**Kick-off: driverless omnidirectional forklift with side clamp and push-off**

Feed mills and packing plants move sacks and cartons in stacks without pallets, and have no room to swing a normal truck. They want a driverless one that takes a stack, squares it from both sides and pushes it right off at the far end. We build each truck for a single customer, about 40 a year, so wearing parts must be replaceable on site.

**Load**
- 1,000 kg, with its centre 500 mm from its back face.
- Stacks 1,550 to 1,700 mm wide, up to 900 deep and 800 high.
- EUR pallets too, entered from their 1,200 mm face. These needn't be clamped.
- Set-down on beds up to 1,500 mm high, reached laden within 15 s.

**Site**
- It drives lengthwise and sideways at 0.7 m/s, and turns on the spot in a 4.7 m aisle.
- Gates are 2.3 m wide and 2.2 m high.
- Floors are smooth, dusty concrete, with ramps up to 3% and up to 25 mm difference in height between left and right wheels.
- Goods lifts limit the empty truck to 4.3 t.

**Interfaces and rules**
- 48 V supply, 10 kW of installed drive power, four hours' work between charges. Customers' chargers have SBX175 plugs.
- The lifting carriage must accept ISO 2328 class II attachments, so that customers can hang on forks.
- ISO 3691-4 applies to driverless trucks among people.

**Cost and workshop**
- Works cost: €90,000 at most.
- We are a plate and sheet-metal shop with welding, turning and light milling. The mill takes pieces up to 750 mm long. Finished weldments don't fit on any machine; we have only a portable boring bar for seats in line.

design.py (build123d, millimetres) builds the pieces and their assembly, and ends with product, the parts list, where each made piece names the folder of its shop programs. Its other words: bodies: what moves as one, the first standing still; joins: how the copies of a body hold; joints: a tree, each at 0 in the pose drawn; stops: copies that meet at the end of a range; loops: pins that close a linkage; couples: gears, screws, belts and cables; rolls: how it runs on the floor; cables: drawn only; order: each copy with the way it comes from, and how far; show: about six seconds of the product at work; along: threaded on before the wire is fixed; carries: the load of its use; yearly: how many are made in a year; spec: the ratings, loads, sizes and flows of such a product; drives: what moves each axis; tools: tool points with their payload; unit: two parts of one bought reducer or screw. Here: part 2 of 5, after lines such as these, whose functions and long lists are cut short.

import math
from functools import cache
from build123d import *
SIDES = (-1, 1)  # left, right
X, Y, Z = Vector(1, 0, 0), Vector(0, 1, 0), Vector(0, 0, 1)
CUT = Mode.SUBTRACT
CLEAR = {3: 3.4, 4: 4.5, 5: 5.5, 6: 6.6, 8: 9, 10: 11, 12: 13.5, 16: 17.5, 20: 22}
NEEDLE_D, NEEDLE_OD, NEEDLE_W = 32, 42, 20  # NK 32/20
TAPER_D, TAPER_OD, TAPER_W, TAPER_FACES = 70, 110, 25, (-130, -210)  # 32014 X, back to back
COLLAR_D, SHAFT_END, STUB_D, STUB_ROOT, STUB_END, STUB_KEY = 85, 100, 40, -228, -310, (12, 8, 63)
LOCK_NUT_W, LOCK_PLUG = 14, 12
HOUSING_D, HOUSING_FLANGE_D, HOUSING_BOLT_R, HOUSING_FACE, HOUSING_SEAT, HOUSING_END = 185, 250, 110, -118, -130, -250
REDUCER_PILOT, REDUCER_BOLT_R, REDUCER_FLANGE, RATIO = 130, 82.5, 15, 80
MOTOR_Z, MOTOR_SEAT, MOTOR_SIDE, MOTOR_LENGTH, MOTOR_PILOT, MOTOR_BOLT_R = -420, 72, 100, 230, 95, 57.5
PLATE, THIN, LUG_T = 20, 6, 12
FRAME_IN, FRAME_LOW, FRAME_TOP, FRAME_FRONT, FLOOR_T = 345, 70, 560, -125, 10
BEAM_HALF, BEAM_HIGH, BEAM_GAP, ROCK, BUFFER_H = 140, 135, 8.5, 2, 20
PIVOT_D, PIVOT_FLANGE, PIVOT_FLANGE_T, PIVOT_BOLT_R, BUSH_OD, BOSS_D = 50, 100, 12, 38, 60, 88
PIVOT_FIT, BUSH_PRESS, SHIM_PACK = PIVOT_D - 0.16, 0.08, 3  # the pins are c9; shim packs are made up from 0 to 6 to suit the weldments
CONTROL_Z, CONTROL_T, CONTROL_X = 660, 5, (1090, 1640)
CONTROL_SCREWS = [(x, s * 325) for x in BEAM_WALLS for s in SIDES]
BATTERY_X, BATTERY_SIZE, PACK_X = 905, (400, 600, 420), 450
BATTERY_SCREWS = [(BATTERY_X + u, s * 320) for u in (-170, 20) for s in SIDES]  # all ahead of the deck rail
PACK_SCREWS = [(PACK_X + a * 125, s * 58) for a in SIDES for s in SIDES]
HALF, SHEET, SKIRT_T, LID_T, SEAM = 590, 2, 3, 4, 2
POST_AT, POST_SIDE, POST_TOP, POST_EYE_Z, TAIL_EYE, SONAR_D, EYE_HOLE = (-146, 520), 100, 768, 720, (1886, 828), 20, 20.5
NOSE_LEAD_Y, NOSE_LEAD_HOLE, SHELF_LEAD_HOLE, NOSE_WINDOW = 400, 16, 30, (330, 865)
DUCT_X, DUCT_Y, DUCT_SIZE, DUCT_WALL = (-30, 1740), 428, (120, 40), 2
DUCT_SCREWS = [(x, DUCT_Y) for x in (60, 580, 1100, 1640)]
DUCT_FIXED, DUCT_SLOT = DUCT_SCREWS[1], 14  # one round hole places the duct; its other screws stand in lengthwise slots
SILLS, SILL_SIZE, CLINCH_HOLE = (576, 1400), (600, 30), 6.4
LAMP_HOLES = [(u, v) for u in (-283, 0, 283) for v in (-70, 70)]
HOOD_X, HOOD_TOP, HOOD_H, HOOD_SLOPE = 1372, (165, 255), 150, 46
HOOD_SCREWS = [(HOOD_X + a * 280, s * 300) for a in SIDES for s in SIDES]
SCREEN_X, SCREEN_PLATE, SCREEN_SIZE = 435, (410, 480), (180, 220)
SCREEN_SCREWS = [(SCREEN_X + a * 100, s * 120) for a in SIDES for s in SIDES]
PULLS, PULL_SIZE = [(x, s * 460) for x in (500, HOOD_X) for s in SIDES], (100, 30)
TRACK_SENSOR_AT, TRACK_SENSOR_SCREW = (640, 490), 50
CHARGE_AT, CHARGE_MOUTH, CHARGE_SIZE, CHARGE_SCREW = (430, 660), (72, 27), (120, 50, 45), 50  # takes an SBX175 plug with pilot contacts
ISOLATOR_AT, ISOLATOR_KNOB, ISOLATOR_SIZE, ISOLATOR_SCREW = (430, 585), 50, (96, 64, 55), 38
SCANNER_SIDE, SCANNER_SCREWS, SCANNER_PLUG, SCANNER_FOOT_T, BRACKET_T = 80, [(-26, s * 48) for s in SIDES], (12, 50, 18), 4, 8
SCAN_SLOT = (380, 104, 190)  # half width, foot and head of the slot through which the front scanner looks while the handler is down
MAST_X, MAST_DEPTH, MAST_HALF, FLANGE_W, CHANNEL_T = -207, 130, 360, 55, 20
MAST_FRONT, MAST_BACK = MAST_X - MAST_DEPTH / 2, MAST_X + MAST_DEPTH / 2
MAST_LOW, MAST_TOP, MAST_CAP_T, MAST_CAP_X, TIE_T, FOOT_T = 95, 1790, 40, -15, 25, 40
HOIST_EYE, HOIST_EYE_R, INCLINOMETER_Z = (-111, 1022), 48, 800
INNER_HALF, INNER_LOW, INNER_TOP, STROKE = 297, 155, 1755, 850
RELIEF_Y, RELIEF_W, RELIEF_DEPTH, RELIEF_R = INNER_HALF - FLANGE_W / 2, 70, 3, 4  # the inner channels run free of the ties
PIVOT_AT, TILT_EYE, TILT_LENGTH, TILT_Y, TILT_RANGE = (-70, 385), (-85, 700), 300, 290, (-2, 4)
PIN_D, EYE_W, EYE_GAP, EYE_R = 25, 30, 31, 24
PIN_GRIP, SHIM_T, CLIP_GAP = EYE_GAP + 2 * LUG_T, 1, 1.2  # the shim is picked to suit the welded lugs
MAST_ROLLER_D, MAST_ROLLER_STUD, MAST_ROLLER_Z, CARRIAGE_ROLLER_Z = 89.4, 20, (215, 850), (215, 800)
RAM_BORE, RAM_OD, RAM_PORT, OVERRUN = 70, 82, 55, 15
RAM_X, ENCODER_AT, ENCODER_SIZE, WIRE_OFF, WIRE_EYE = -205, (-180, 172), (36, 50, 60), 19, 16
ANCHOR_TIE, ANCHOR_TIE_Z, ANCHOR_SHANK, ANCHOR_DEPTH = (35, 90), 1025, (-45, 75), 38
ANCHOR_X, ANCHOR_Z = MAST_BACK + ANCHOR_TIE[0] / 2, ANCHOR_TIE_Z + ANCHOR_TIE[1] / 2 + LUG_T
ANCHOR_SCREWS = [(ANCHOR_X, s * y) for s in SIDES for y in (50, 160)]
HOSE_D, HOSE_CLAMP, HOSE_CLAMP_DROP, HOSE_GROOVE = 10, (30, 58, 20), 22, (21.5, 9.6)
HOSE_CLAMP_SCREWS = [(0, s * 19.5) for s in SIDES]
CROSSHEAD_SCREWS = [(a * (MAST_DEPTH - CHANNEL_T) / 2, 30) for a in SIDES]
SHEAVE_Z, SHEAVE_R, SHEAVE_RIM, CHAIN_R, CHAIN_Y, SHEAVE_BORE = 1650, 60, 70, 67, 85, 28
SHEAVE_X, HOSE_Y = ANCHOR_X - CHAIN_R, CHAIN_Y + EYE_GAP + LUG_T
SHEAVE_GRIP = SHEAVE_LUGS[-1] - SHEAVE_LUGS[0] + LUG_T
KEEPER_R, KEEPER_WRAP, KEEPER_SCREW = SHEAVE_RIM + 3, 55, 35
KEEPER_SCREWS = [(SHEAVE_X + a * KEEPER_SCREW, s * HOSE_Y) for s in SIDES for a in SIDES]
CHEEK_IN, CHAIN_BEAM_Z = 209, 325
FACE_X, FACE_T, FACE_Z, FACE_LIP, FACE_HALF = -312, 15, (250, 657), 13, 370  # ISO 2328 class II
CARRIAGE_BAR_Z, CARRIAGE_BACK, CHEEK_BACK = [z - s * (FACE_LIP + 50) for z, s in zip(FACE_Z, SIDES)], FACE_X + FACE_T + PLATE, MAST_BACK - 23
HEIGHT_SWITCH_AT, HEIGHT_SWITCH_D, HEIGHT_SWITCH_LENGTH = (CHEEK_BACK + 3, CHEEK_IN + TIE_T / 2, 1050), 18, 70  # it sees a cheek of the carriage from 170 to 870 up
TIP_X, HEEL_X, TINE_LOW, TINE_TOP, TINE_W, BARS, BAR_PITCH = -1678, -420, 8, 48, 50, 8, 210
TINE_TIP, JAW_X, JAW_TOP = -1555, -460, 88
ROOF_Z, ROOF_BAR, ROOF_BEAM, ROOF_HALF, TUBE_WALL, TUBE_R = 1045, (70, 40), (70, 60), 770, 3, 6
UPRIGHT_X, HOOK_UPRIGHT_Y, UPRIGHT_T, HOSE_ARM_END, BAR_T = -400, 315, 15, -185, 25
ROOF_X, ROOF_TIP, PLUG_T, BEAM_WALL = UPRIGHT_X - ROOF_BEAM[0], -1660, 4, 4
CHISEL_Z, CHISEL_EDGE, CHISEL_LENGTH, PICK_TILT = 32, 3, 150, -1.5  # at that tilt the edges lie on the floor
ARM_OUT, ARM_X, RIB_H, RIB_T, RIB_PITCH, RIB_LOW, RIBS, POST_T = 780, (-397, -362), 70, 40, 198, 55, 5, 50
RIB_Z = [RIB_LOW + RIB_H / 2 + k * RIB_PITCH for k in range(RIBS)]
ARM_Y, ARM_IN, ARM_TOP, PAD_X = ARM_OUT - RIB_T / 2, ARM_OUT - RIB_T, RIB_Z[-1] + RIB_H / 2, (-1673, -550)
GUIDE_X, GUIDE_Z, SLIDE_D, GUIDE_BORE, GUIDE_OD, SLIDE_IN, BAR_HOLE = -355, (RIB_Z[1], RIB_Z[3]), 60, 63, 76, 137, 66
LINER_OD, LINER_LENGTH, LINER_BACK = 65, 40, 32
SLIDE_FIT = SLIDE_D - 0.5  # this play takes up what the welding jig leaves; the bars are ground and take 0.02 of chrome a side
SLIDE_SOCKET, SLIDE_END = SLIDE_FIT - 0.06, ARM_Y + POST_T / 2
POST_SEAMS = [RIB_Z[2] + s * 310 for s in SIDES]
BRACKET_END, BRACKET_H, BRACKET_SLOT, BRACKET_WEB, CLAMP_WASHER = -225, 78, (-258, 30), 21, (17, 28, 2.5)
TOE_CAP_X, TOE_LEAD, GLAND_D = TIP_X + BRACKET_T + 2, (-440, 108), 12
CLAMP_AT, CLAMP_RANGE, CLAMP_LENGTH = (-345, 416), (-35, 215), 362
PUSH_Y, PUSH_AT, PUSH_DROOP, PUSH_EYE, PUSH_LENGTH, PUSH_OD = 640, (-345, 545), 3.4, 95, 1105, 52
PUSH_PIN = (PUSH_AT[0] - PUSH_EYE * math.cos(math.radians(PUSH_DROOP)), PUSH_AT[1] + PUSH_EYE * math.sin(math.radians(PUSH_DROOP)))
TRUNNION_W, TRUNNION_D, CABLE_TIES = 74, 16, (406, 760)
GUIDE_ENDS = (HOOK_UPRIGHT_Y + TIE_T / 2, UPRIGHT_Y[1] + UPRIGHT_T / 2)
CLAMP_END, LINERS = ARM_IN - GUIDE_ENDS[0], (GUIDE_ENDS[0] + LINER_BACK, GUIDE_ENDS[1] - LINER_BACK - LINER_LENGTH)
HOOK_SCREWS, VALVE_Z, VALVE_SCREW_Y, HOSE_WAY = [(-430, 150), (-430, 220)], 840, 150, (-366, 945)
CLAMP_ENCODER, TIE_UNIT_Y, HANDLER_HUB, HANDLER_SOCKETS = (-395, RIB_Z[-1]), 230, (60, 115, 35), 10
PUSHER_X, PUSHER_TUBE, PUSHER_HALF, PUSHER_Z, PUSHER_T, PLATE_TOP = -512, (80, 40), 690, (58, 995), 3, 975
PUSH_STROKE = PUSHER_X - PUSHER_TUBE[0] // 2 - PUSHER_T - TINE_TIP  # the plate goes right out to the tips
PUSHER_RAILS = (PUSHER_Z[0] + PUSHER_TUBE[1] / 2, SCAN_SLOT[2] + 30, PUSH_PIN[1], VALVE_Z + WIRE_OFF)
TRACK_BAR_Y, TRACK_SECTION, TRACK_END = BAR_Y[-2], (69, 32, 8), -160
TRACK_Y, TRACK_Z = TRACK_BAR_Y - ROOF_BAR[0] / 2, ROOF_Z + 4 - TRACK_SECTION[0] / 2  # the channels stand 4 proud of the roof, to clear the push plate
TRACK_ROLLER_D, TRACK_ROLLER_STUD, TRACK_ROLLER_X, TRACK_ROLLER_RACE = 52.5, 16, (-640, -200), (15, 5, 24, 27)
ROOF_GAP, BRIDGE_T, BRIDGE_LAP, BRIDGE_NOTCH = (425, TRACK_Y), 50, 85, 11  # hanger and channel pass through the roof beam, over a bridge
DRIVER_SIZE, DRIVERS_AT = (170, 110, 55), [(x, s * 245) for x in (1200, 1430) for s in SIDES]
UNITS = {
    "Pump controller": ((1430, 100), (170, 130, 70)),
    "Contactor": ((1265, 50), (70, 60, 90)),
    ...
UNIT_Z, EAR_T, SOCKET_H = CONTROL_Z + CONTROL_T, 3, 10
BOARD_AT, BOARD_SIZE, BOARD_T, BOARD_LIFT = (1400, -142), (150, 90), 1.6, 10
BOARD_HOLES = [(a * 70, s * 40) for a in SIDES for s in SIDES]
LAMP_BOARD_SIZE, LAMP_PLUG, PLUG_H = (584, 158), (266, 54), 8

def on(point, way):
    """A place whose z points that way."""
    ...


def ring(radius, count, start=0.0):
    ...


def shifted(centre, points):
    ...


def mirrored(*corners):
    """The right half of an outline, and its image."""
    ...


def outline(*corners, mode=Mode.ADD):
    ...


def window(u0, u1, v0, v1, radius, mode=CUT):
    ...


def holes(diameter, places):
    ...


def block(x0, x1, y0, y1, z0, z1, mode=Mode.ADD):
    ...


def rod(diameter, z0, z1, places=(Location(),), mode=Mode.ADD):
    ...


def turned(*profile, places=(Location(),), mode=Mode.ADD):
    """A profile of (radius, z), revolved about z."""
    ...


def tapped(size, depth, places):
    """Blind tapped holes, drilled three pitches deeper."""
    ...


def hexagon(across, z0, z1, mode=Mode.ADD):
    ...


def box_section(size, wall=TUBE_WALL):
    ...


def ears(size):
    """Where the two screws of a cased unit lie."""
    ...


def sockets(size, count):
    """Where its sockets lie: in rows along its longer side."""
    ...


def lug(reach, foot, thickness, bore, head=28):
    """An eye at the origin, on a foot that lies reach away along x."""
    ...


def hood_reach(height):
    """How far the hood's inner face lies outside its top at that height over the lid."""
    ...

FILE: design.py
def make_hood():
    slope = math.radians(HOOD_SLOPE)
    wall = (HOOD_H - SHEET * (2 - math.cos(slope))) / math.sin(slope)
    with BuildPart() as part:
        block(-HOOD_TOP[0], HOOD_TOP[0], -HOOD_TOP[1], HOOD_TOP[1], HOOD_H - SHEET, HOOD_H)
        for k, out in enumerate((X, Y, -X, -Y)):
            along, half = Z.cross(out), HOOD_TOP[1 - k % 2]
            hinge = out * HOOD_TOP[k % 2] + Z * (HOOD_H - 2 * SHEET)
            normal = Z * math.cos(slope) + out * math.sin(slope)
            with BuildSketch(Plane(hinge + Z * 1.5 * SHEET, x_dir=along, z_dir=out)):
                Rectangle(2 * half, SHEET)
            revolve(axis=Axis(hinge, along), revolution_arc=HOOD_SLOPE)
            with BuildSketch(Plane(hinge + normal * SHEET, x_dir=along, z_dir=normal)):
                outline(*mirrored((half, 0), (half + hood_reach(0) - 0.3, -wall)))
            extrude(amount=SHEET)
    return part.part


def make_hood_foot():
    length, width = (2 * (half + hood_reach(THIN) - 0.1) for half in HOOD_TOP)
    with BuildPart() as part:
        with BuildSketch():
            RectangleRounded(length, width, 3)
            RectangleRounded(length - 70, width - 70, 15, mode=CUT)
            holes(6, shifted((-HOOD_X, 0), HOOD_SCREWS))
        extrude(amount=THIN)
    return part.part


UNIT_SCREWS = [p for at, size in [*[(at, DRIVER_SIZE) for at in DRIVERS_AT], *UNITS.values()] for p in shifted(at, ears(size))]


def make_control_plate():
    with BuildPart() as part:
        with BuildSketch(Plane.XY.offset(CONTROL_Z)):
            window(*CONTROL_X, -FRAME_IN, FRAME_IN, 8, Mode.ADD)
            holes(CLEAR[6], CONTROL_SCREWS)
            holes(5, UNIT_SCREWS)
            holes(3, shifted(BOARD_AT, BOARD_HOLES))
        extrude(amount=CONTROL_T)
    return part.part


def make_valve_board():
    with BuildPart() as part:
        with BuildSketch():
            RectangleRounded(*BOARD_SIZE, 3)
            holes(3.2, BOARD_HOLES)
        extrude(amount=BOARD_T)
    return part.part


def make_lamp_board():
    with BuildPart() as part:
        with BuildSketch():
            RectangleRounded(*LAMP_BOARD_SIZE, 3)
            holes(4.3, LAMP_HOLES)
        extrude(amount=BOARD_T)
    return part.part


# Mast and carriage


def channel(low, high, depth=MAST_DEPTH, flange=FLANGE_W, wall=CHANNEL_T):
    with BuildSketch(Plane.XY.offset(low)) as section:
        outline(*mirrored((depth / 2, 0), (depth / 2, flange), (depth / 2 - wall, flange), (depth / 2 - wall, wall)))
    extrude(section.sketch, high - low)


def make_outer_channel():
    with BuildPart() as part:
        channel(MAST_LOW, MAST_TOP)
        tapped(5, 12, [on((0, 0, INCLINOMETER_Z + s * 48), -Y) for s in SIDES])
    return part.part


def make_inner_channel():
    with BuildPart() as part:
        channel(INNER_LOW, INNER_TOP)
        rod(MAST_ROLLER_STUD, 0, CHANNEL_T, [on((0, 0, z), Y) for z in MAST_ROLLER_Z], CUT)
        tapped(10, 20, [Pos(u, v, INNER_TOP) for u, v in CROSSHEAD_SCREWS])
    return part.part


def cross_plate(half, proud=0):
    with Locations((MAST_X, 0)):
        Rectangle(MAST_DEPTH + 2 * proud, 2 * half)
    holes(CLEAR[16], [(RAM_X, 0)])


def make_mast_foot():
    with BuildPart() as part:
        with BuildSketch(Plane.XY.offset(MAST_LOW - FOOT_T)):
            cross_plate(MAST_HALF)
        extrude(amount=FOOT_T)
    return part.part


def make_mast_cap():
    gap, back, way = INNER_HALF + 8, ANCHOR_X + 14, MAST_ROLLER_D / 2 + 1.5
    with BuildPart() as part:
        with BuildSketch(Plane.XY.offset(MAST_TOP)):
            outline((MAST_FRONT, -MAST_HALF), (MAST_CAP_X, -MAST_HALF, 80), (MAST_CAP_X, MAST_HALF, 80), (MAST_FRONT, MAST_HALF),
                    (MAST_FRONT, gap), (back, gap, 12), (back, -gap, 12), (MAST_FRONT, -gap))
            window(MAST_X - way, MAST_X + way, CHANNEL_T - MAST_HALF - 1.5, MAST_HALF - CHANNEL_T + 1.5, 4)  # the rollers go in here
        extrude(amount=MAST_CAP_T)
    return part.part


def rail_reliefs(half):
    """Two shallow slots across a tie, where the inner channels pass it."""
    with BuildSketch() as slots, Locations(*[(MAST_BACK - RELIEF_R, s * RELIEF_Y) for s in SIDES]):
        RectangleRounded(2 * (RELIEF_R + RELIEF_DEPTH), RELIEF_W, RELIEF_R)
    extrude(slots.sketch, half, both=True, mode=CUT)


def make_tilt_tie():
    half = 50
    with BuildPart() as part:
        block(MAST_BACK, MAST_BACK + PLATE, 15 - MAST_HALF, MAST_HALF - 15, -half, half)
        rail_reliefs(half)
    return part.part


def make_anchor_tie():
    """The chains pull straight up on its middle."""
    back, top = MAST_BACK + ANCHOR_TIE[0], ANCHOR_TIE[1] / 2
    with BuildPart() as part:
        block(MAST_BACK, back, 15 - MAST_HALF, MAST_HALF - 15, -top, top)
        rail_reliefs(top)
        tapped(16, ANCHOR_DEPTH, [Pos(ANCHOR_X, s * CHAIN_Y, top) for s in SIDES])
        tapped(10, 20, [Pos(x, y, top) for x, y in ANCHOR_SCREWS])
        tapped(6, 12, [on((back, s * HOSE_Y + v, -HOSE_CLAMP_DROP), X) for s in SIDES for _, v in HOSE_CLAMP_SCREWS])
        rod(HEIGHT_SWITCH_D, MAST_BACK, back, [on((0, HEIGHT_SWITCH_AT[1], HEIGHT_SWITCH_AT[2] - ANCHOR_TIE_Z), X)], CUT)
    return part.part


def make_hoist_eye():
    x, z = HOIST_EYE
    with BuildPart() as part:
        with BuildSketch(Plane.XZ):
            outline((MAST_X, 895, 12), (MAST_BACK - 12, 895, 20), (x + 36, z - 28), (x, z + 30), (MAST_X, z + 30, 5))
            with Locations(HOIST_EYE):
                Circle(HOIST_EYE_R)
            holes(42, [HOIST_EYE])
        extrude(amount=PLATE / 2, both=True)
    return part.part


def make_pivot_lug():
    """It is bored loose. Both lugs are welded on while they sit on one mandrel."""
    return lug(MAST_BACK - PIVOT_AT[0], 62, PLATE, BUSH_OD, head=48)


def make_tilt_lug():
    return lug(MAST_BACK + PLATE - TILT_EYE[0], 42, LUG_T, PIN_D + 0.2)


def make_anchor_plate():
    """It steadies the lift cylinder and carries the height encoder."""
    half, front, back = CHEEK_IN - 7, MAST_X - 10, MAST_BACK + ANCHOR_TIE[0]
    with BuildPart() as part:
        with BuildSketch(Plane.XY.offset(ANCHOR_Z - LUG_T)):
            outline((front, -half, 5), (back, -half), (back, half), (front, half, 5))
            with Locations((RAM_X - 20, 0)):
                SlotCenterToCenter(40, RAM_OD + 2, mode=CUT)
            holes(CLEAR[16], [(ANCHOR_X, s * CHAIN_Y) for s in SIDES])
            holes(5, shifted(ENCODER_AT, ears(ENCODER_SIZE)))
            holes(CLEAR[10], ANCHOR_SCREWS)
        extrude(amount=LUG_T)
    return part.part


def make_inner_foot():
    """It is cut back round the lift cylinder and the front scanner."""
    side = [(RAM_X + RAM_OD / 2 + 4, 50, 15), (-180, 180, 10), (MAST_FRONT, 180), (MAST_FRONT, INNER_HALF), (MAST_BACK - 2, INNER_HALF)]
    with BuildPart() as part:
        with BuildSketch(Plane.XY.offset(INNER_LOW - PLATE)):
            outline(*[(x, -y, *radius) for x, y, *radius in side], *reversed(side))
        extrude(amount=PLATE)
    return part.part


LIFT_WIRE = on((ENCODER_AT[0], ENCODER_AT[1] + WIRE_OFF, INNER_TOP), -Z)


def make_crosshead():
    with BuildPart() as part:
        with BuildSketch(Plane.XY.offset(INNER_TOP)):
            cross_plate(INNER_HALF, 6)
            holes(CLEAR[10], [(MAST_X + u, s * (INNER_HALF - v)) for s in SIDES for u, v in CROSSHEAD_SCREWS])
            holes(CLEAR[8], KEEPER_SCREWS)
        extrude(amount=TIE_T)
        tapped(5, 10, [LIFT_WIRE])
    return part.part


def make_sheave_lug():
    return lug(INNER_TOP - SHEAVE_Z, 50, LUG_T, PIN_D + 0.2)


def make_hose_keeper():
    """It covers the groove of a hose sheave, so that a slack line can't climb out"""
    half, low = (KEEPER_R * f(math.radians(KEEPER_WRAP)) for f in (math.sin, math.cos))
    top = INNER_TOP - SHEAVE_Z
    with BuildPart() as part:
        with BuildSketch(Plane.XZ):
            outline(*mirrored((half + 8, low, 3), (half + 8, low + 20), (KEEPER_SCREW + 12, top)))
            holes(2 * KEEPER_R, [(0, 0)])
        extrude(amount=PLATE / 2, both=True)
        tapped(8, 18, [Pos(s * KEEPER_SCREW, 0, top) for s in SIDES])
    return part.part


def make_sheave():
    rim, half, bore = SHEAVE_RIM, EYE_W / 2, SHEAVE_BORE / 2
    side = [(SHEAVE_R, 11), (rim, 11), (rim, half - 0.5), (rim - 0.5, half), (bore + 0.5, half), (bore, half - 0.5)]
    with BuildPart() as part:
        turned(*side, *[(r, -z) for r, z in reversed(side)])
    return part.part


def headed_pin(grip):
    pin, groove, start, tip = PIN_D / 2 - 0.03, 23.9 / 2, -grip - CLIP_GAP, -grip - 6  # groove to DIN 471
    with BuildPart() as part:
        turned((0, 5), (15.5, 5), (16, 4.5), (16, 0), (pin, 0), (pin, start), (groove, start), (groove, start - 1.3), (pin, start - 1.3), (pin, tip + 1), (pin - 1, tip), (0, tip))
    return part.part


def make_cylinder_pin():
    return headed_pin(PIN_GRIP)


def make_sheave_pin():
    return headed_pin(SHEAVE_GRIP)


def make_carriage_face():
    low, high, ear = *FACE_Z, HOOK_UPRIGHT_Y + TIE_T / 2 + 1.5
    with BuildPart() as part:
        with BuildSketch(Plane.YZ.offset(FACE_X)):
            outline(*mirrored((FACE_HALF, low, 5), (FACE_HALF, high + 12, 5), (ear, high + 12), (ear, high)))
            window(-170, 170, low + 120, high - 120, 25)
        extrude(amount=FACE_T)
    return part.part


def make_carriage_bar():
    with BuildPart() as part:
        block(0, PLATE, 10 - FACE_HALF, FACE_HALF - 10, -50, 50)
        tapped(6, 12, [on((PLATE, s * HOSE_Y + v, 0), X) for s in SIDES for _, v in HOSE_CLAMP_SCREWS])  # the upper bar takes the hose clamps
    return part.part


def make_carriage_cheek():
    front, back, top = CARRIAGE_BACK, CHEEK_BACK, INNER_TOP - STROKE - OVERRUN
    with BuildPart() as part:
        with BuildSketch(Plane.XZ):
            outline((front + 25, INNER_LOW + OVERRUN), (back, INNER_LOW + OVERRUN, 10), (back, top, 10), (front + 35, top, 10), (front, FACE_Z[1]), (front, FACE_Z[0]))
            holes(MAST_ROLLER_STUD, [(MAST_X, z) for z in CARRIAGE_ROLLER_Z])
        extrude(amount=TIE_T / 2, both=True)
    return part.part


def make_chain_beam():
    front, back = CARRIAGE_BACK, MAST_X - 25
    with BuildPart() as part:
        with BuildSketch(Plane.XY.offset(CHAIN_BEAM_Z - TIE_T)):
            outline((front, -CHEEK_IN), (back, -CHEEK_IN), (back, -50), (back - 18, -30), (back - 18, 30), (back, 50), (back, CHEEK_IN), (front, CHEEK_IN))
            holes(CLEAR[16], [(SHEAVE_X - CHAIN_R, s * CHAIN_Y) for s in SIDES])  # the anchors pass through, and their nuts take up 60
        extrude(amount=TIE_T)
    return part.part


# Handler


def make_heel_bar():
    inner, back = GUIDE_ENDS[1] + 10, FACE_X + 12
    with BuildPart() as part:
        with BuildSketch(Plane.XY.offset(TINE_LOW)):
            outline((HEEL_X, -ROOF_HALF), (ARM_X[1], -ROOF_HALF), (back, -inner), (back, inner), (ARM_X[1], ROOF_HALF), (HEEL_X, ROOF_HALF))
        extrude(amount=TINE_TOP - TINE_LOW)
    return part.part


def make_tine():
    """It ends in a chisel. Its jaw lies on the heel bar and is welded along both sides, clear of the root"""
    with BuildPart() as part:
        with BuildSketch(Plane.XZ):
            outline((HEEL_X, TINE_LOW), (HEEL_X, TINE_TOP), (FACE_X, TINE_TOP), (FACE_X, JAW_TOP), (JAW_X, JAW_TOP), (JAW_X, TINE_TOP, 10),
                    (TINE_TIP + CHISEL_LENGTH, TINE_TOP), (TINE_TIP, CHISEL_Z + CHISEL_EDGE), (TINE_TIP, CHISEL_Z), (HEEL_X - 60, TINE_LOW))
            holes(8, [(HEEL_X, TINE_TOP)])  # a cope for the heel bar's edge
        extrude(amount=TINE_W / 2, both=True)
    return part.part


def make_outer_tine():
    """Its root is bevelled for a butt weld."""
    with BuildPart() as part:
        with BuildSketch(Plane.XZ):
            outline((HEEL_X, TINE_LOW), (HEEL_X, TINE_TOP - 25), (HEEL_X - 18, TINE_TOP), (TINE_TIP, TINE_TOP), (TINE_TIP, CHISEL_Z), (HEEL_X - 60, TINE_LOW))
        extrude(amount=TINE_W / 2, both=True)
    return part.part


def make_hook_upright():
    """Its hook hangs over the lip of the carriage."""
    lip, top, back = FACE_X + FACE_T + 0.5, FACE_Z[1], MAST_FRONT - 7
    with BuildPart() as part:
        with BuildSketch(Plane.XZ):
            outline((JAW_X, JAW_TOP), (FACE_X, JAW_TOP), (FACE_X, top), (lip, top), (lip, top - FACE_LIP + 1), (back, top - FACE_LIP + 1), (back, top + 60, 10), (FACE_X, top + 110),
                    (FACE_X, ROOF_Z, 20), (UPRIGHT_X, ROOF_Z), (UPRIGHT_X, ROOF_Z - ROOF_BEAM[1]), (HEEL_X, ROOF_Z - ROOF_BEAM[1]), (HEEL_X, 440), (JAW_X, 340))
            holes(BAR_HOLE, [(GUIDE_X, z) for z in GUIDE_Z])
            holes(CLEAR[16], [CLAMP_AT])
            holes(16, HOOK_SCREWS)
            holes(GLAND_D, [TOE_LEAD])
            holes(5, shifted(CLAMP_ENCODER, [(v, u) for u, v in ears(ENCODER_SIZE)]))
            holes(36, [HOSE_WAY])
        extrude(amount=TIE_T / 2, both=True)
    return part.part


def make_outer_upright():
    """Its nose bears the roof stub from below."""
    low = ROOF_Z - ROOF_BEAM[1]
    with BuildPart() as part:
        with BuildSketch(Plane.XZ):
            outline((UPRIGHT_X, TINE_TOP), (FACE_X + 12, TINE_TOP), (FACE_X + 12, ROOF_Z - 120), (FACE_X - 8, ROOF_Z), (UPRIGHT_X, ROOF_Z),
                    (UPRIGHT_X, low), (UPRIGHT_X - 60, low), (UPRIGHT_X - 60, low - 15), (UPRIGHT_X, low - 80))
            holes(GUIDE_OD + 0.4, [(GUIDE_X, z) for z in GUIDE_Z])
            holes(TRUNNION_D + 0.3, [PUSH_AT])
            holes(PUSH_OD + 1, [CLAMP_AT])
            window(CLAMP_AT[0] - 12, CLAMP_AT[0] + 12, CLAMP_AT[1], CLAMP_AT[1] + 42, 5)  # the ports pass here
            holes(36, [HOSE_WAY])
        extrude(amount=UPRIGHT_T / 2, both=True)
    return part.part


def make_guide_tube():
    """It is bored loose, with the seats set back from the seams, and welded in while it sits on a mandrel of the frame's jig."""
    start, end = GUIDE_ENDS
    with BuildPart() as part:
        rod(GUIDE_OD, start, end)
        rod(GUIDE_BORE, start, end, mode=CUT)
        rod(BAR_HOLE, 0, LINER_BACK, [(0, 0, start), (0, 0, end - LINER_BACK)], CUT)
        rod(LINER_OD, 0, LINER_LENGTH, [(0, 0, z) for z in LINERS], CUT)
    return part.part


def make_frame_tie():
    half = HOOK_UPRIGHT_Y - TIE_T / 2
    with BuildPart() as part:
        block(FACE_X - PLATE, FACE_X, -half, half, VALVE_Z - 50, VALVE_Z + 50)
        rod(8, FACE_X - PLATE, FACE_X, [on((0, s * VALVE_SCREW_Y, VALVE_Z), X) for s in SIDES], CUT)
        tapped(5, 12, [on((FACE_X - PLATE, s * TIE_UNIT_Y + u, VALVE_Z), -X) for s, size in zip(SIDES, (HANDLER_HUB, ENCODER_SIZE)) for u, _ in ears(size)])
    return part.part


def make_lower_hook():
    lip, low, back = FACE_X + FACE_T + 0.5, FACE_Z[0] - 2.5, MAST_FRONT - 7
    with BuildPart() as part:
        with BuildSketch(Plane.XZ):
            outline((JAW_X + 5, 128, 10), (back, 128, 25), (back, low + FACE_LIP + 1), (lip, low + FACE_LIP + 1), (lip, low), (FACE_X - 4, low), (FACE_X - 24, 240), (JAW_X + 5, 240, 10))
            holes(CLEAR[16], HOOK_SCREWS)
        extrude(amount=PLATE / 2, both=True)
    return part.part


def box_tube(plane, size, start, end, wall=TUBE_WALL):
    with BuildSketch(plane.offset(start)) as section:
        box_section(size, wall)
    extrude(section.sketch, end - start)


def make_roof_beam():
    with BuildPart() as part:
        box_tube(Plane.XZ, ROOF_BEAM, -ROOF_GAP[0], ROOF_GAP[0], BEAM_WALL)
    return part.part


def make_roof_stub():
    """It carries the roof beam on, outside the pusher's channel. The channel twists it, so it is a solid bar"""
    with BuildPart() as part:
        with BuildSketch(Plane.XZ.offset(-ROOF_HALF)):
            RectangleRounded(*ROOF_BEAM, TUBE_R)
        extrude(amount=ROOF_HALF - ROOF_GAP[1])
        rod(NOSE_LEAD_HOLE, -ROOF_BEAM[0], ROOF_BEAM[0], [on((0, TRACK_BAR_Y, (ROOF_BEAM[1] - ROOF_BAR[1]) / 2), X)], CUT)  # a tip sonar's lead
    return part.part


def make_roof_bridge():
    """It joins beam and stub from below"""
    half, top = (ROOF_GAP[1] - ROOF_GAP[0]) / 2, -ROOF_BEAM[1] / 2
    with BuildPart() as part:
        with BuildSketch(Plane.YZ):
            outline(*mirrored((half + 25, top - BRIDGE_T), (half + BRIDGE_LAP, top - 15), (half + BRIDGE_LAP, top), (half + 8, top), (half + 8, top - BRIDGE_NOTCH, 6)))
        extrude(amount=BRIDGE_T / 2, both=True)
    return part.part


def make_roof_bar():
    with BuildPart() as part:
        box_tube(Plane.YZ, ROOF_BAR, ROOF_TIP + PLUG_T, ROOF_X)
    return part.part


def make_track_bar():
    with BuildPart() as part:
        channel(0, TRACK_END - ROOF_TIP, *TRACK_SECTION)
    return part.part


def make_sonar_cap():
    """It closes a roof bar or an arm's lowest rib, and takes a sonar that looks ahead"""
    with BuildPart() as part:
        with BuildSketch():
            RectangleRounded(*ROOF_BAR, TUBE_R)
            holes(SONAR_D, [(0, 0)])
        extrude(amount=BRACKET_T)
    return part.part


def make_hose_guard():
    with BuildPart() as part:
        block(UPRIGHT_X, HOSE_ARM_END, -20, 20, 0, BAR_T)
    return part.part


def make_arm_post():
    """It stands 5 proud of the ribs on either side, for a fillet all round each. Both sockets are bored in one setting, and have their bars in them when the rest is welded on."""
    (front, back), (low, high) = ARM_X, POST_SEAMS
    with BuildPart() as part:
        with BuildSketch(Plane.XZ):
            outline((front, low), (back, low), (back, high), (front, high))
            for z in GUIDE_Z:
                window(front + 5, GUIDE_X + 48, z - 48, z + 48, 12, Mode.ADD)
            holes(SLIDE_SOCKET, [(GUIDE_X, z) for z in GUIDE_Z])
        extrude(amount=POST_T / 2, both=True)
    return part.part


def make_post_end():
    (front, back), seam, top = ARM_X, POST_SEAMS[1] - RIB_Z[2], ARM_TOP - RIB_Z[2]
    with BuildPart() as part:
        with BuildSketch(Plane.XZ):
            outline((front, seam), (front + 10, seam), (back, seam + 15), (back, top, 5), (front, top))  # a bevelled butt weld, as the mill can't take a whole post
        extrude(amount=POST_T / 2, both=True)
    return part.part


def make_rod_bracket():
    """It is welded to the post by its end. The clamp screw lies sunk in its slot, on a web."""
    (end, width), half = BRACKET_SLOT, BRACKET_H / 2
    with BuildPart() as part:
        with BuildSketch(Plane.XZ):
            outline((ARM_X[1], -half), (BRACKET_END, -half, 10), (BRACKET_END, half, 10), (ARM_X[1], half))
            holes(CLEAR[16], [(CLAMP_AT[0], 0)])
        extrude(amount=-RIB_T)
        with BuildSketch(Plane.XZ.offset(-BRACKET_WEB)):
            SlotCenterPoint((ARM_X[1], 0), (end - width / 2, 0), width)
        extrude(amount=-RIB_T, mode=CUT)
    return part.part


def make_arm_rib():
    with BuildPart() as part:
        box_tube(Plane.YZ, (RIB_T, RIB_H), TIP_X + PLUG_T, ARM_X[0], BEAM_WALL)
        rod(5, 0, RIB_T, [on((CLAMP_ENCODER[0] - WIRE_OFF, 0, 0), Y)], CUT)  # a vent; in the top rib it takes the draw wire's eye
    return part.part


def make_toe_rib():
    """The lowest rib has a sonar in its tip, whose lead leaves by a gland"""
    with BuildPart() as part:
        box_tube(Plane.YZ, (RIB_T, RIB_H), TOE_CAP_X, ARM_X[0], BEAM_WALL)
        rod(GLAND_D, 0, RIB_T, [on((TOE_LEAD[0], 0, 0), Y)], CUT)
    return part.part


def make_arm_pad():
    with BuildPart() as part:
        with BuildSketch(Plane.XZ):
            window(*PAD_X, RIB_LOW + 8, ARM_TOP - 8, 6, Mode.ADD)
        extrude(amount=PUSHER_T / 2, both=True)
    return part.part

def make_slide_bar():
    bar, end = SLIDE_FIT / 2, SLIDE_END
    with BuildPart() as part:
        turned((0, SLIDE_IN), (bar - 2, SLIDE_IN), (bar, SLIDE_IN + 4), (bar, end - 1), (bar - 1, end), (0, end))
        tapped(8, 14, [Pos(0, 0, end)])  # it hangs by this in the plating bath; a black cap covers the end
    return part.part


def make_push_plate():
    with BuildPart() as part:
        with BuildSketch(Plane.YZ.offset(PUSHER_X - PUSHER_TUBE[0] / 2)):
            window(-PUSHER_HALF, PUSHER_HALF, PUSHER_Z[0], PLATE_TOP, 6, Mode.ADD)
            window(-SCAN_SLOT[0], *SCAN_SLOT, 20)
        extrude(amount=-PUSHER_T)
    return part.part


def make_pusher_stile():
    with BuildPart() as part:
        box_tube(Plane.XY, PUSHER_TUBE, PUSHER_Z[0], PUSHER_Z[1] - PLUG_T)
    return part.part


def make_pusher_rail():
    with BuildPart() as part:
        box_tube(Plane.XZ, PUSHER_TUBE, PUSHER_TUBE[1] - PUSHER_HALF, PUSHER_HALF - PUSHER_TUBE[1])
        rod(5, 0, PUSHER_TUBE[0], [on((0, TIE_UNIT_Y, 0), X)], CUT)  # a vent; in the top rail it takes the draw wire's eye
    return part.part


def make_hanger():
    """Its leg ties the pusher's two upper rails, and its head holds two rollers far apart, which keep the plate upright against a low load."""
    front, back = (PUSHER_X + s * PUSHER_TUBE[0] / 2 for s in SIDES)
    low, high = (PUSHER_RAILS[-1] + s * (PUSHER_TUBE[1] / 2 + 0.2) for s in SIDES)
    foot, web = PUSHER_RAILS[-2] + PUSHER_TUBE[1] / 2, back + 45
    nose, tail, chin, top = TRACK_ROLLER_X[0] - 28, TRACK_ROLLER_X[1] + 28, PLATE_TOP + 3, ROOF_Z - 5
    with BuildPart() as part:
        with BuildSketch(Plane.XZ):
            outline((front, foot), (back - 8, foot), (web, low - 30), (web, high + 5), (back, high + 55, 20), (back, chin, 15), (tail, chin, 20), (tail, top, 20),
                    (nose, top, 20), (nose, chin, 20), (front, chin), (front, high), (back, high), (back, low), (front, low))
            holes(TRACK_ROLLER_STUD, [(x, TRACK_Z) for x in TRACK_ROLLER_X])
        extrude(amount=UPRIGHT_T / 2, both=True)
    return part.part


def make_pusher_lug():
    return lug(PUSHER_X + PUSHER_TUBE[0] / 2 - PUSH_PIN[0], 14, LUG_T, PIN_D + 0.2, head=EYE_R)


def make_hose_clamp():
    (length, _, height), (width, depth) = HOSE_CLAMP, HOSE_GROOVE
    with BuildPart() as part:
        Box(*HOSE_CLAMP, align=(Align.CENTER, Align.CENTER, Align.MIN))
        block(-length, length, -width / 2, width / 2, height - depth, height, CUT)
        rod(CLEAR[6], 0, height, HOSE_CLAMP_SCREWS, CUT)
    return part.part


# Standard parts


def cap_screw(size, length):
    head, key = {3: (5.5, 2.5), 4: (7, 3), 5: (8.5, 4), 6: (10, 5), 8: (13, 6), 10: (16, 8), 12: (18, 10), 16: (24, 14)}[size]
    with BuildPart() as part:
        turned((0, -length), (size / 2 - 0.5, -length), (size / 2, 0.5 - length), (size / 2, 0), (head / 2, 0), (head / 2, 0.9 * size), (head / 2 - 0.1 * size, size), (0, size))
        hexagon(key, 0.45 * size, size, CUT)
    return part.part


def button_screw(size, length):
    head, key = {4: (7.6, 2.5), 5: (9.5, 3), 6: (10.5, 4), 8: (14, 5)}[size]
    high = 0.55 * size
    with BuildPart() as part:
        turned((0, -length), (size / 2 - 0.5, -length), (size / 2, 0.5 - length), (size / 2, 0), (head / 2, 0), (head / 2, 0.15 * high), (0.4 * head, 0.6 * high), (0.65 * key, high), (0, high))
        hexagon(key, 0.4 * high, high, CUT)
    return part.part


def nut(size, across, high):
    with BuildPart() as part:
        hexagon(across, 0, high)
        rod(size, 0, high, mode=CUT)
    return part.part


def insert_nut(size, across, high):
    with BuildPart() as part:
        add(nut(size, across, high))
        turned((size / 2, high), (0.47 * across, high), (0.4 * across, high * 4 / 3), (size / 2, high * 4 / 3))
    return part.part


def make_clinch_nut():
    with BuildPart() as part:
        turned((2.5, -0.9), (CLINCH_HOLE / 2, -0.9), (CLINCH_HOLE / 2, 0), (4.35, 0), (4.35, 2), (2.5, 2))
    return part.part


def sleeve(bore, outside, length):
    with BuildPart() as part:
        rod(outside, 0, length)
        rod(bore, 0, length, mode=CUT)
    return part.part


def plain_pin(diameter, z0, z1):
    with BuildPart() as part:
        rod(diameter, z0, z1)
        chamfer(part.edges().filter_by(GeomType.CIRCLE), 0.6)
    return part.part


def parallel_key(size, top):
    width, height, length = size
    with BuildPart() as part:
        with BuildSketch(Plane.YZ.offset(top)):
            SlotOverall(length, width, rotation=90)
        extrude(amount=-height)
    return part.part


def make_circlip():
    with BuildPart() as part:
        add(sleeve(23.9, 32, 1.2))
        block(0, 20, -1.5, 1.5, 0, 1.2, CUT)
    return part.part


def make_needle_outer():
    with BuildPart() as part:
        rod(NEEDLE_OD, -NEEDLE_W, 0)
        rod(NEEDLE_D + 0.03, -NEEDLE_W, 0, mode=CUT)
    return part.part


def make_taper_cone():
    with BuildPart() as part:
        turned((TAPER_D / 2, -1.5), (TAPER_D / 2 + 1.5, 0), (52, 0), (52, -6), (46, -TAPER_W), (TAPER_D / 2, -TAPER_W))
    return part.part


def make_taper_cup():
    with BuildPart() as part:
        turned((52.03, -6), (TAPER_OD / 2, -6), (TAPER_OD / 2, -TAPER_W), (46.03, -TAPER_W))
    return part.part


def make_lip_seal():
    shaft, case = COLLAR_D / 2, TAPER_OD / 2 + 0.15
    with BuildPart() as part:
        turned((shaft + 0.5, 0), (case, 0), (case, -10), (case - 2, -10), (case - 2, -2.5), (shaft + 2.5, -2.5), (shaft + 2.5, -8), (shaft + 0.5, -8), (shaft - 0.5, -6.5))
    return part.part


def make_lock_nut():
    with BuildPart() as part:
        turned((TAPER_D / 2, 0), (42.5, 0), (46, -2), (46, -LOCK_NUT_W), (TAPER_D / 2, -LOCK_NUT_W))
        with PolarLocations(46, 4):
            Box(7, 8, 30, mode=CUT)
    return part.part


def make_lock_plug():
    with BuildPart() as part:
        rod(LOCK_PLUG, -12, 0)
        hexagon(6, -5, 0, CUT)
    return part.part


def make_guide_bush():
    outside, bore = (LINER_OD + BUSH_PRESS) / 2, SLIDE_D / 2 + 0.02
    end = [(bore, 0.5), (bore + 0.5, 0), (outside - 0.5, 0), (outside, 1.5)]
    with BuildPart() as part:
        turned(*end, *[(r, LINER_LENGTH - z) for r, z in reversed(end)])
    return part.part


def make_pivot_bush():
    bore, outside = PIVOT_D / 2 + 0.02, (BUSH_OD + BUSH_PRESS) / 2
    with BuildPart() as part:
        turned((bore, -PLATE), (outside - 1, -PLATE), (outside, 1 - PLATE), (outside, 0), (35, 0), (35, 5), (bore, 5))
    return part.part


def make_buffer():
    with BuildPart() as part:
        rod(30, 0, BUFFER_H)
        rod(8, -12, 0)
    return part.part


def tube_plug(size, wall=TUBE_WALL):
    with BuildPart() as part:
        with BuildSketch():
            RectangleRounded(*size, TUBE_R)
        extrude(amount=PLUG_T)
        with BuildSketch():
            RectangleRounded(size[0] - 2 * wall, size[1] - 2 * wall, TUBE_R - wall)
            RectangleRounded(size[0] - 2 * wall - 6, size[1] - 2 * wall - 6, 1, mode=CUT)
        extrude(amount=-14)
    return part.part


def grommet(hole, wall):
    lip = hole / 2 + 1.5
    with BuildPart() as part:
        turned((3, 2), (lip, 2), (lip, 0), (hole / 2, 0), (hole / 2, -wall), (lip, -wall), (lip - 1.5, -wall - 2), (3, -wall - 2))
    return part.part


def make_lead_gland():
    with BuildPart() as part:
        turned((2.5, -8), (GLAND_D / 2, -8), (GLAND_D / 2, 5.5), (8.4, 5.5), (8.4, 16), (6, 22), (2.5, 22))
        hexagon(15, 0, 3.5)
        rod(5, 0, 3.5, mode=CUT)
    return part.part


def make_cover_cap():
    with BuildPart() as part:
        turned((0, -10), (4, -10), (4, 0), (SLIDE_D / 2 + 2, 0), (SLIDE_D / 2 + 1, 1.5), (0, 1.5))
    return part.part


def make_lead_bush():
    """It lines the hole through the roof stub."""
    with BuildPart() as part:
        add(sleeve(10, NOSE_LEAD_HOLE + 4, 2))
        rod(NOSE_LEAD_HOLE, -ROOF_BEAM[0] - 5, 0)
        rod(10, -ROOF_BEAM[0] - 5, 0, mode=CUT)
    return part.part


def make_lid_pull():
    length, width = PULL_SIZE
    with BuildPart() as part:
        for more, top, bottom, mode in ((12, 1.5, 0, Mode.ADD), (0, 0, -24, Mode.ADD), (-4, 1.5, -22, CUT)):
            with BuildSketch(Plane.XY.offset(top)):
                RectangleRounded(length + more, width + more, 5 + more / 2)
            extrude(amount=bottom - top, mode=mode)
        block(5 - length / 2, length / 2 - 5, width / 2 - 9, width / 2, -1, 1.5)  # the fingers hook under this lip
    return part.part


def make_cable_duct():
    (width, height), (start, end) = DUCT_SIZE, DUCT_X
    fixed, *sliding = shifted((0, -DUCT_Y), [DUCT_FIXED, *[screw for screw in DUCT_SCREWS if screw != DUCT_FIXED]])
    with BuildPart() as part:
        block(start, end, -width / 2, width / 2, 0, height)
        block(start, end, DUCT_WALL - width / 2, width / 2 - DUCT_WALL, DUCT_WALL, height, CUT)
        rod(CLEAR[5], 0, DUCT_WALL, [fixed], CUT)
        with BuildSketch(), Locations(*sliding):
            SlotOverall(DUCT_SLOT, CLEAR[5])
        extrude(amount=DUCT_WALL, mode=CUT)
    return part.part


def make_wire_eye():
    with BuildPart() as part:
        rod(5, -8, 0)
        rod(10, 0, 4)
        rod(14, -2, 2, [on((0, 0, WIRE_EYE - 7), X)])
        rod(7, -2, 2, [on((0, 0, WIRE_EYE - 7), X)], CUT)
    return part.part


def make_board_spacer():
    with BuildPart() as part:
        hexagon(5.5, 0, BOARD_LIFT)
        rod(3, -5, 0)
        rod(3, BOARD_LIFT - 7, BOARD_LIFT, mode=CUT)
    return part.part


# Bought drives

MOTOR_PLACE = Pos(0, MOTOR_SEAT, MOTOR_Z) * Rot(-90, 0, 0)
MOTOR_PLUGS = ((-25, 0), (25, 0), (0, 30))  # power, encoder, and the encoder's safe output


def make_reducer_case():
    flange = HOUSING_END - REDUCER_FLANGE
    with BuildPart() as part:
        with BuildSketch(Plane.XY.offset(flange)):
            Rectangle(142, 142)
            Circle(HOUSING_D / 2 - 0.5, mode=Mode.INTERSECT)
            holes(CLEAR[10], ring(REDUCER_BOLT_R, 4, 45))
        extrude(amount=REDUCER_FLANGE)
        turned((0, HOUSING_END + 12), (REDUCER_PILOT / 2 - 0.02, HOUSING_END + 12), (REDUCER_PILOT / 2 - 0.02, flange + 5), (68, flange + 5), (68, -355), (60, -360), (60, MOTOR_Z - 58), (0, MOTOR_Z - 58))
        rod(MOTOR_SIDE - 4, -MOTOR_SEAT, -15, [MOTOR_PLACE])
        with BuildSketch(Plane(MOTOR_PLACE)):
            RectangleRounded(MOTOR_SIDE, MOTOR_SIDE, 6)
            holes(8, ring(MOTOR_BOLT_R, 4, 45))
        extrude(amount=-15)
        turned((0, -230), (30.05, -230), (30.05, -269.9), (50.1, -269.9), (50.1, -340.1), (20.1, -340.1), (20.1, -445), (0, -445), mode=CUT)
        turned((0, 1), (MOTOR_PILOT / 2, 1), (MOTOR_PILOT / 2, -4), (18.05, -4), (18.05, -29.9), (24.1, -29.9), (24.1, -44.1), (18.05, -44.1), (18.05, 12 - MOTOR_SEAT), (0, 12 - MOTOR_SEAT), places=[MOTOR_PLACE], mode=CUT)
    return part.part


def make_reducer_output():
    with BuildPart() as part:
        turned((STUB_D / 2, -232), (30, -232), (30, -270), (50, -270), (50, -340), (20, -340), (20, -440), (0, -440), (0, STUB_END - 5), (STUB_D / 2, STUB_END - 5))
        block(0, STUB_D / 2 + 3.3, -STUB_KEY[0] / 2, STUB_KEY[0] / 2, STUB_END, -232, CUT)
    return part.part


def make_reducer_input():
    with BuildPart() as part:
        turned((9.5, -6), (18, -6), (18, -30), (24, -30), (24, -44), (18, -44), (14, 21 - MOTOR_SEAT), (0, 21 - MOTOR_SEAT), (0, -42), (9.5, -42))
        block(0, 12.3, -3, 3, -42, -6, CUT)
    return part.part


def make_motor_stator():
    with BuildPart() as part:
        with BuildSketch():
            RectangleRounded(MOTOR_SIDE, MOTOR_SIDE, 6)
            holes(CLEAR[8], ring(MOTOR_BOLT_R, 4, 45))
        extrude(amount=12)
        with BuildSketch():
            RegularPolygon(MOTOR_SIDE / 2, 8, major_radius=False, rotation=22.5)
        extrude(amount=MOTOR_LENGTH - 35)
        rod(96, 0, MOTOR_LENGTH)  # the encoder's cap
        rod(MOTOR_PILOT - 0.04, -3, 0)
        rod(22, MOTOR_LENGTH, MOTOR_LENGTH + 15, MOTOR_PLUGS)
        turned((0, -4), (9.55, -4), (9.55, 34.9), (28, 34.9), (28, 135.1), (9.55, 135.1), (9.55, 164.8), (41, 164.8), (41, 172.2), (9.55, 172.2), (9.55, 204), (22, 204), (22, 210), (0, 210), mode=CUT)
    return part.part


def make_motor_rotor():
    with BuildPart() as part:
        rod(19, -40, 208)
        rod(55, 35, 135)  # magnets
        rod(80, 165, 172)  # brake disc
        rod(40, 206, 208)  # encoder disc
        block(0, 12, -3, 3, -38, -8)  # key
    return part.part


# Bought cylinders: z runs the way the rod goes out


def cylinder_room(bore, rod_d, start, end, mouth):
    turned((0, start), (bore / 2 + 0.05, start), (bore / 2 + 0.05, end), (rod_d / 2 + 0.05, end), (rod_d / 2 + 0.05, mouth), (0, mouth), mode=CUT)


def ports(height, *stations):
    """Bosses toward +x."""
    rod(18, 0, height, [on((0, 0, z), X) for z in stations])


def eye(z):
    rod(2 * EYE_R, -EYE_W / 2, EYE_W / 2, [on((0, 0, z), Y)])
    rod(PIN_D, -EYE_W / 2, EYE_W / 2, [on((0, 0, z), Y)], CUT)


def make_lift_barrel():
    with BuildPart() as part:
        rod(RAM_OD, 0, ANCHOR_Z + 50 - MAST_LOW)
        ports(RAM_PORT, 20)
        cylinder_room(RAM_BORE, 45, 45, 95 + STROKE, 1100)
        rod(16, 0, 24, mode=CUT)
    return part.part


def make_lift_rod():
    top = INNER_TOP - MAST_LOW
    with BuildPart() as part:
        rod(RAM_BORE, 45, 95)
        rod(45, 95, top)
        rod(16, top - 24, top, mode=CUT)
    return part.part


def tilt_travel(angle):
    """How far the tilt rods go out when the mast leans back by that angle."""
    arm = Vector(TILT_EYE[0] - PIVOT_AT[0], 0, TILT_EYE[1] - PIVOT_AT[1])
    return round((arm + X * TILT_LENGTH - arm.rotate(Axis.Y, angle)).length - TILT_LENGTH, 2)


TILT_TRAVEL, TILT_PORTS = (tilt_travel(TILT_RANGE[1]), tilt_travel(TILT_RANGE[0])), (55, 165)


def make_tilt_barrel():
    with BuildPart() as part:
        rod(78, 34, 215)
        block(-EYE_R + 2, EYE_R - 2, -EYE_W / 2, EYE_W / 2, 0, 34)
        eye(0)
        ports(50, *TILT_PORTS)
        cylinder_room(63, 30, 95 + TILT_TRAVEL[0], 130 + TILT_TRAVEL[1], 216)
    return part.part


def make_tilt_rod():
    with BuildPart() as part:
        rod(63, 95, 130)
        rod(EYE_W - 0.02, 130, TILT_LENGTH - PIN_D / 2 - 2)
        eye(TILT_LENGTH)
    return part.part


CLAMP_PORTS = (24, 326)


def make_clamp_barrel():
    with BuildPart() as part:
        rod(PUSH_OD, 0, CLAMP_LENGTH)
        ports(38, *CLAMP_PORTS)
        cylinder_room(40, 28, 70 + CLAMP_RANGE[0], 100 + CLAMP_RANGE[1], CLAMP_LENGTH + 1)
        rod(16, 0, 24, mode=CUT)
    return part.part


def make_clamp_rod():
    with BuildPart() as part:
        rod(40, 70, 100)
        rod(28, 100, CLAMP_END)
        rod(16, CLAMP_END - 26, CLAMP_END, mode=CUT)
    return part.part


PUSH_TRAVEL = round(math.hypot(PUSH_AT[0] - PUSH_PIN[0] + PUSH_STROKE, PUSH_PIN[1] - PUSH_AT[1]) - PUSH_EYE, 2)
PISTON_Z, HEAD_PORT, TAIL_PORT = 30 - PUSH_LENGTH, (-38, 0, -155), (46, 0, 95 - PUSH_LENGTH)


def make_push_barrel():
    with BuildPart() as part:
        turned((0, -PUSH_LENGTH), (PUSH_OD / 2 - 3, -PUSH_LENGTH), (PUSH_OD / 2, 3 - PUSH_LENGTH), (PUSH_OD / 2, 0), (0, 0))
        block(-30, 30, -TRUNNION_W / 2, TRUNNION_W / 2, -35, 35)
        ports(HEAD_PORT[0], HEAD_PORT[2])
        rod(10, HEAD_PORT[2], -30, [(-PUSH_OD / 2 - 3, 0)])  # a pipe leads on from that port to the head
        ports(TAIL_PORT[0] + 9, PISTON_Z)
        rod(14, PISTON_Z, TAIL_PORT[2], [(TAIL_PORT[0], 0)])  # elbow and ferrule
        cylinder_room(40, 25, PISTON_Z, PISTON_Z + 40 + PUSH_TRAVEL, 36)
        rod(12, -21, 0, [on((0, s * TRUNNION_W / 2, 0), s * Y) for s in SIDES], CUT)
    return part.part


def make_push_rod():
    with BuildPart() as part:
        rod(40, PISTON_Z, PISTON_Z + 40)
        rod(25, PISTON_Z, PUSH_EYE - PIN_D / 2 - 2)
        eye(PUSH_EYE)
    return part.part


def make_trunnion_screw():
    with BuildPart() as part:
        turned((0, -18), (6, -18), (6, 0), (TRUNNION_D / 2 - 0.02, 0), (TRUNNION_D / 2 - 0.02, 16), (12, 16), (12, 27), (0, 27))
        hexagon(8, 21, 27, CUT)
    return part.part


def make_cable_tie():
    with BuildPart() as part:
        with BuildSketch():
            for more, mode in ((1.2, Mode.ADD), (0, CUT)):
                big, small = PUSH_OD / 2 + more, 4.5 + more
                c = (big - small) / (PUSH_OD / 2 + 4.5)
                s = math.sqrt(1 - c * c)
                with BuildLine(mode=Mode.PRIVATE) as loop:
                    a = ThreePointArc((big * c, big * s), (-big, 0), (big * c, -big * s))
                    b = ThreePointArc(*[(PUSH_OD / 2 + 4.5 + small * u, small * v) for u, v in ((c, -s), (1, 0), (c, s))])
                    Line(a @ 1, b @ 0)
                    Line(b @ 1, a @ 0)
                make_face(loop.edges(), mode=mode)
        extrude(amount=5)
    return part.part


def roller_stud(size, length, race, start, end, reach):
    collar, boss = race + 5, 0.6 * race
    with BuildPart() as part:
        turned((0, -length), (size / 2, -length), (size / 2, 0), (collar, 0), (collar, start - 0.1), (race, start - 0.1), (race, end - 4.9), (collar, end - 4.9), (collar, end), (boss, end), (boss, reach), (0, reach))
        hexagon(size / 2, -length, size / 2 - length, CUT)
    return part.part


def roller_ring(diameter, race, start, end, _):
    rim = diameter / 2
    with BuildPart() as part:
        turned((race + 0.04, start), (rim - 2, start), (rim, start + 2), (rim, end - 2), (rim - 2, end), (race + 5.2, end), (race + 5.2, end - 5), (race + 0.04, end - 5))
    return part.part


def make_chain_anchor():
    with BuildPart() as part:
        rod(16, *ANCHOR_SHANK)
        block(-11, 11, -13, 13, ANCHOR_SHANK[1], ANCHOR_SHANK[1] + 36)
    return part.part


# Bought hydraulics and electrics

FLOOR_Z = FRAME_LOW + FLOOR_T
PACK_PORTS, PACK_TOP, PACK_MOTOR_PLUG = [(u, s * 30) for u in (-60, -20, 20, 60) for s in SIDES] + [(60, 0)], 330, (0, -190, 245)
BATTERY_SOCKETS, BATTERY_PLUG, SOCKET_DEPTH = [(-40, y) for y in (50, 185)], (40, 96, 110), 45  # for the truck and for charging, ahead of the deck rail
PLUG_LEADS = [(0, y) for y in (-28, 28, 0)]  # plus, minus, management


def make_battery():
    length, width, height = BATTERY_SIZE
    with BuildPart() as part:
        with BuildSketch():
            RectangleRounded(length, width, 10)
        extrude(amount=height)
        with BuildSketch():
            Rectangle(length - 30, width + 70)
            holes(CLEAR[10], shifted((-BATTERY_X, 0), BATTERY_SCREWS))
        extrude(amount=THIN)
        for more, mode in ((12, Mode.ADD), (0, CUT)):
            with BuildSketch(Plane.XY.offset(height)), Locations(*BATTERY_SOCKETS):
                RectangleRounded(BATTERY_PLUG[0] + more, BATTERY_PLUG[1] + more, 8 + more / 2)
            extrude(amount=SOCKET_DEPTH, mode=mode)
        for s in SIDES:  # hoisting eyes
            block(-25, 25, s * 270 - 4, s * 270 + 4, height, height + 34)
            rod(20, -4, 4, [on((0, s * 270, height + 16), Y)], CUT)
    return part.part


def make_battery_plug():
    """It pulls straight up by its handle."""
    length, width, height = BATTERY_PLUG
    with BuildPart() as part:
        with BuildSketch():
            RectangleRounded(length, width, 8)
        extrude(amount=height)
        rod(24, height, height + SOCKET_H, PLUG_LEADS)
        block(-length / 2 - 45, 0, 8 - width / 2, width / 2 - 8, height - 14, height)
        block(-length / 2 - 33, -length / 2, 14 - width / 2, width / 2 - 14, height - 14, height, CUT)
    return part.part


def make_power_pack():
    with BuildPart() as part:
        with BuildSketch():
            RectangleRounded(290, 140, 10)
            holes(CLEAR[10], shifted((-PACK_X, 0), PACK_SCREWS))
        extrude(amount=THIN)
        block(-90, 90, -60, 60, 0, 230)  # pump and filter
        rod(170, 0, 320, [on((0, 0, 125), -Y)])  # motor
        rod(200, 0, 320, [on((0, 0, 125), Y)])  # tank
        rod(50, 125, PACK_MOTOR_PLUG[2], [(0, s * 190) for s in SIDES])  # terminal box, filler
        block(-80, 80, -55, 55, 230, PACK_TOP - 10)  # manifold
        rod(34, 0, 135, [on((0, y, z), X) for y in (-28, 28) for z in (254, 296)])  # solenoids
        rod(20, 300, PACK_TOP, PACK_PORTS)
    return part.part


VALVE_X = HOSE_WAY[0]
CLAMP_VALVES = [(VALVE_X - 14, s * y) for s in SIDES for y in (20, 50)]
PUSH_VALVES = [(VALVE_X + u, s * y) for s in SIDES for u, y in ((6, 40), (-6, 80))]


def make_valve_block():
    face = FACE_X - PLATE
    with BuildPart() as part:
        block(face - 70, face, -135, 135, VALVE_Z - 40, VALVE_Z + 40)
        block(face - 8, face, -VALVE_SCREW_Y - 12, VALVE_SCREW_Y + 12, VALVE_Z - 20, VALVE_Z + 20)
        rod(CLEAR[8], 0, 8, [on((face, s * VALVE_SCREW_Y, VALVE_Z), -X) for s in SIDES], CUT)
        rod(34, 0, 115, [on((face, 45 * (k - 2.5), VALVE_Z), -X) for k in range(6)])  # solenoids
        rod(16, VALVE_Z - 46, VALVE_Z, CLAMP_VALVES)
        rod(16, VALVE_Z, VALVE_Z + 46, PUSH_VALVES)
    return part.part


def cased_unit(size, count):
    length, width, height = size
    with BuildPart() as part:
        with BuildSketch():
            RectangleRounded(length, width, 4)
        extrude(amount=height)
        with BuildSketch():
            RectangleRounded(length + 30, width - 10, 3)
            holes(CLEAR[5], ears(size))
        extrude(amount=EAR_T)
        rod(20, height, height + SOCKET_H, sockets(size, count))
    return part.part


def make_touch_screen():
    with BuildPart() as part:
        block(-108, 108, -128, 128, -35, 0)
        with BuildSketch():
            RectangleRounded(SCREEN_SIZE[0] - 1, SCREEN_SIZE[1] - 1, 4)
        extrude(amount=LID_T - 0.5)
        rod(4, -11, 0, shifted((-SCREEN_X, 0), SCREEN_SCREWS), CUT)
    return part.part


def make_loudspeaker():
    with BuildPart() as part:
        turned((30, 0), (38, 0), (38, 4), (20, 20), (20, 32), (0, 32), (0, 14), (10, 14))
    return part.part


def ultrasonic(face, length):
    with BuildPart() as part:
        turned((0, -length), (SONAR_D / 2 - 1, -length), (SONAR_D / 2, 1 - length), (SONAR_D / 2, 0), (face / 2, 0), (face / 2 - 1, 2), (0, 2))
    return part.part


def make_track_sensor():
    with BuildPart() as part:
        block(-86, 86, -20, 20, -25, 0)
        rod(CLEAR[5], -25, 0, [(s * TRACK_SENSOR_SCREW, 0) for s in SIDES], CUT)
        rod(14, 0, 14)
    return part.part


def make_scanner():
    """It looks along x."""
    (u, v), (x, y, z) = SCANNER_SCREWS[1], SCANNER_PLUG
    with BuildPart() as part:
        with BuildSketch():
            RectangleRounded(SCANNER_SIDE, SCANNER_SIDE, 8)
        extrude(amount=36)
        with BuildSketch():
            window(u - 12, u + 12, -v - 8, v + 8, 5, Mode.ADD)
            holes(CLEAR[5], SCANNER_SCREWS)
        extrude(amount=SCANNER_FOOT_T)
        turned((0, 36), (32, 36), (36, 66), (28, SCANNER_SIDE), (0, SCANNER_SIDE))
        rod(16, 0, y, [on((x, 0, z), Y)])
    return part.part


CHARGE_PLUGS, ISOLATOR_LUGS = [(u, 0) for u in (-30, 30, 0)], [(s * 14, 0) for s in SIDES]  # plus, minus and pilot; in and out


def make_charging_socket():
    """It stands inside the tail cover, screwed to it from outside."""
    with BuildPart() as part:
        with BuildSketch():
            RectangleRounded(*CHARGE_SIZE[:2], 8)
        extrude(amount=CHARGE_SIZE[2])
        with BuildSketch():
            Rectangle(*CHARGE_MOUTH)
        extrude(amount=35, mode=CUT)
        rod(5, 0, 12, [(s * CHARGE_SCREW, 0) for s in SIDES], CUT)
        rod(20, CHARGE_SIZE[2], CHARGE_SIZE[2] + SOCKET_H, CHARGE_PLUGS)
    return part.part


def make_battery_isolator():
    """It stands inside the tail cover, with its knob outside."""
    with BuildPart() as part:
        with BuildSketch():
            RectangleRounded(*ISOLATOR_SIZE[:2], 8)
        extrude(amount=ISOLATOR_SIZE[2])
        rod(ISOLATOR_KNOB, -12, 0)
        block(-ISOLATOR_KNOB / 2 + 2, ISOLATOR_KNOB / 2 - 2, -6, 6, -32, -12)
        rod(5, 0, 12, [(s * ISOLATOR_SCREW, 0) for s in SIDES], CUT)
        rod(24, ISOLATOR_SIZE[2], ISOLATOR_SIZE[2] + SOCKET_H, ISOLATOR_LUGS)
    return part.part


def make_antenna():
    with BuildPart() as part:
        turned((0, -14), (11, -14), (11, 0), (25, 0), (25, 6), (21, 10), (0, 10))
    return part.part


def panel_switch(head, height):
    with BuildPart() as part:
        turned((0, -45), (9.5, -45), (9.5, -14), (11, -14), (11, 0), (15, 0), (15, height - 14), (head / 2, height - 12), (head / 2, height - 4), (head / 2 - 6, height), (0, height))
    return part.part
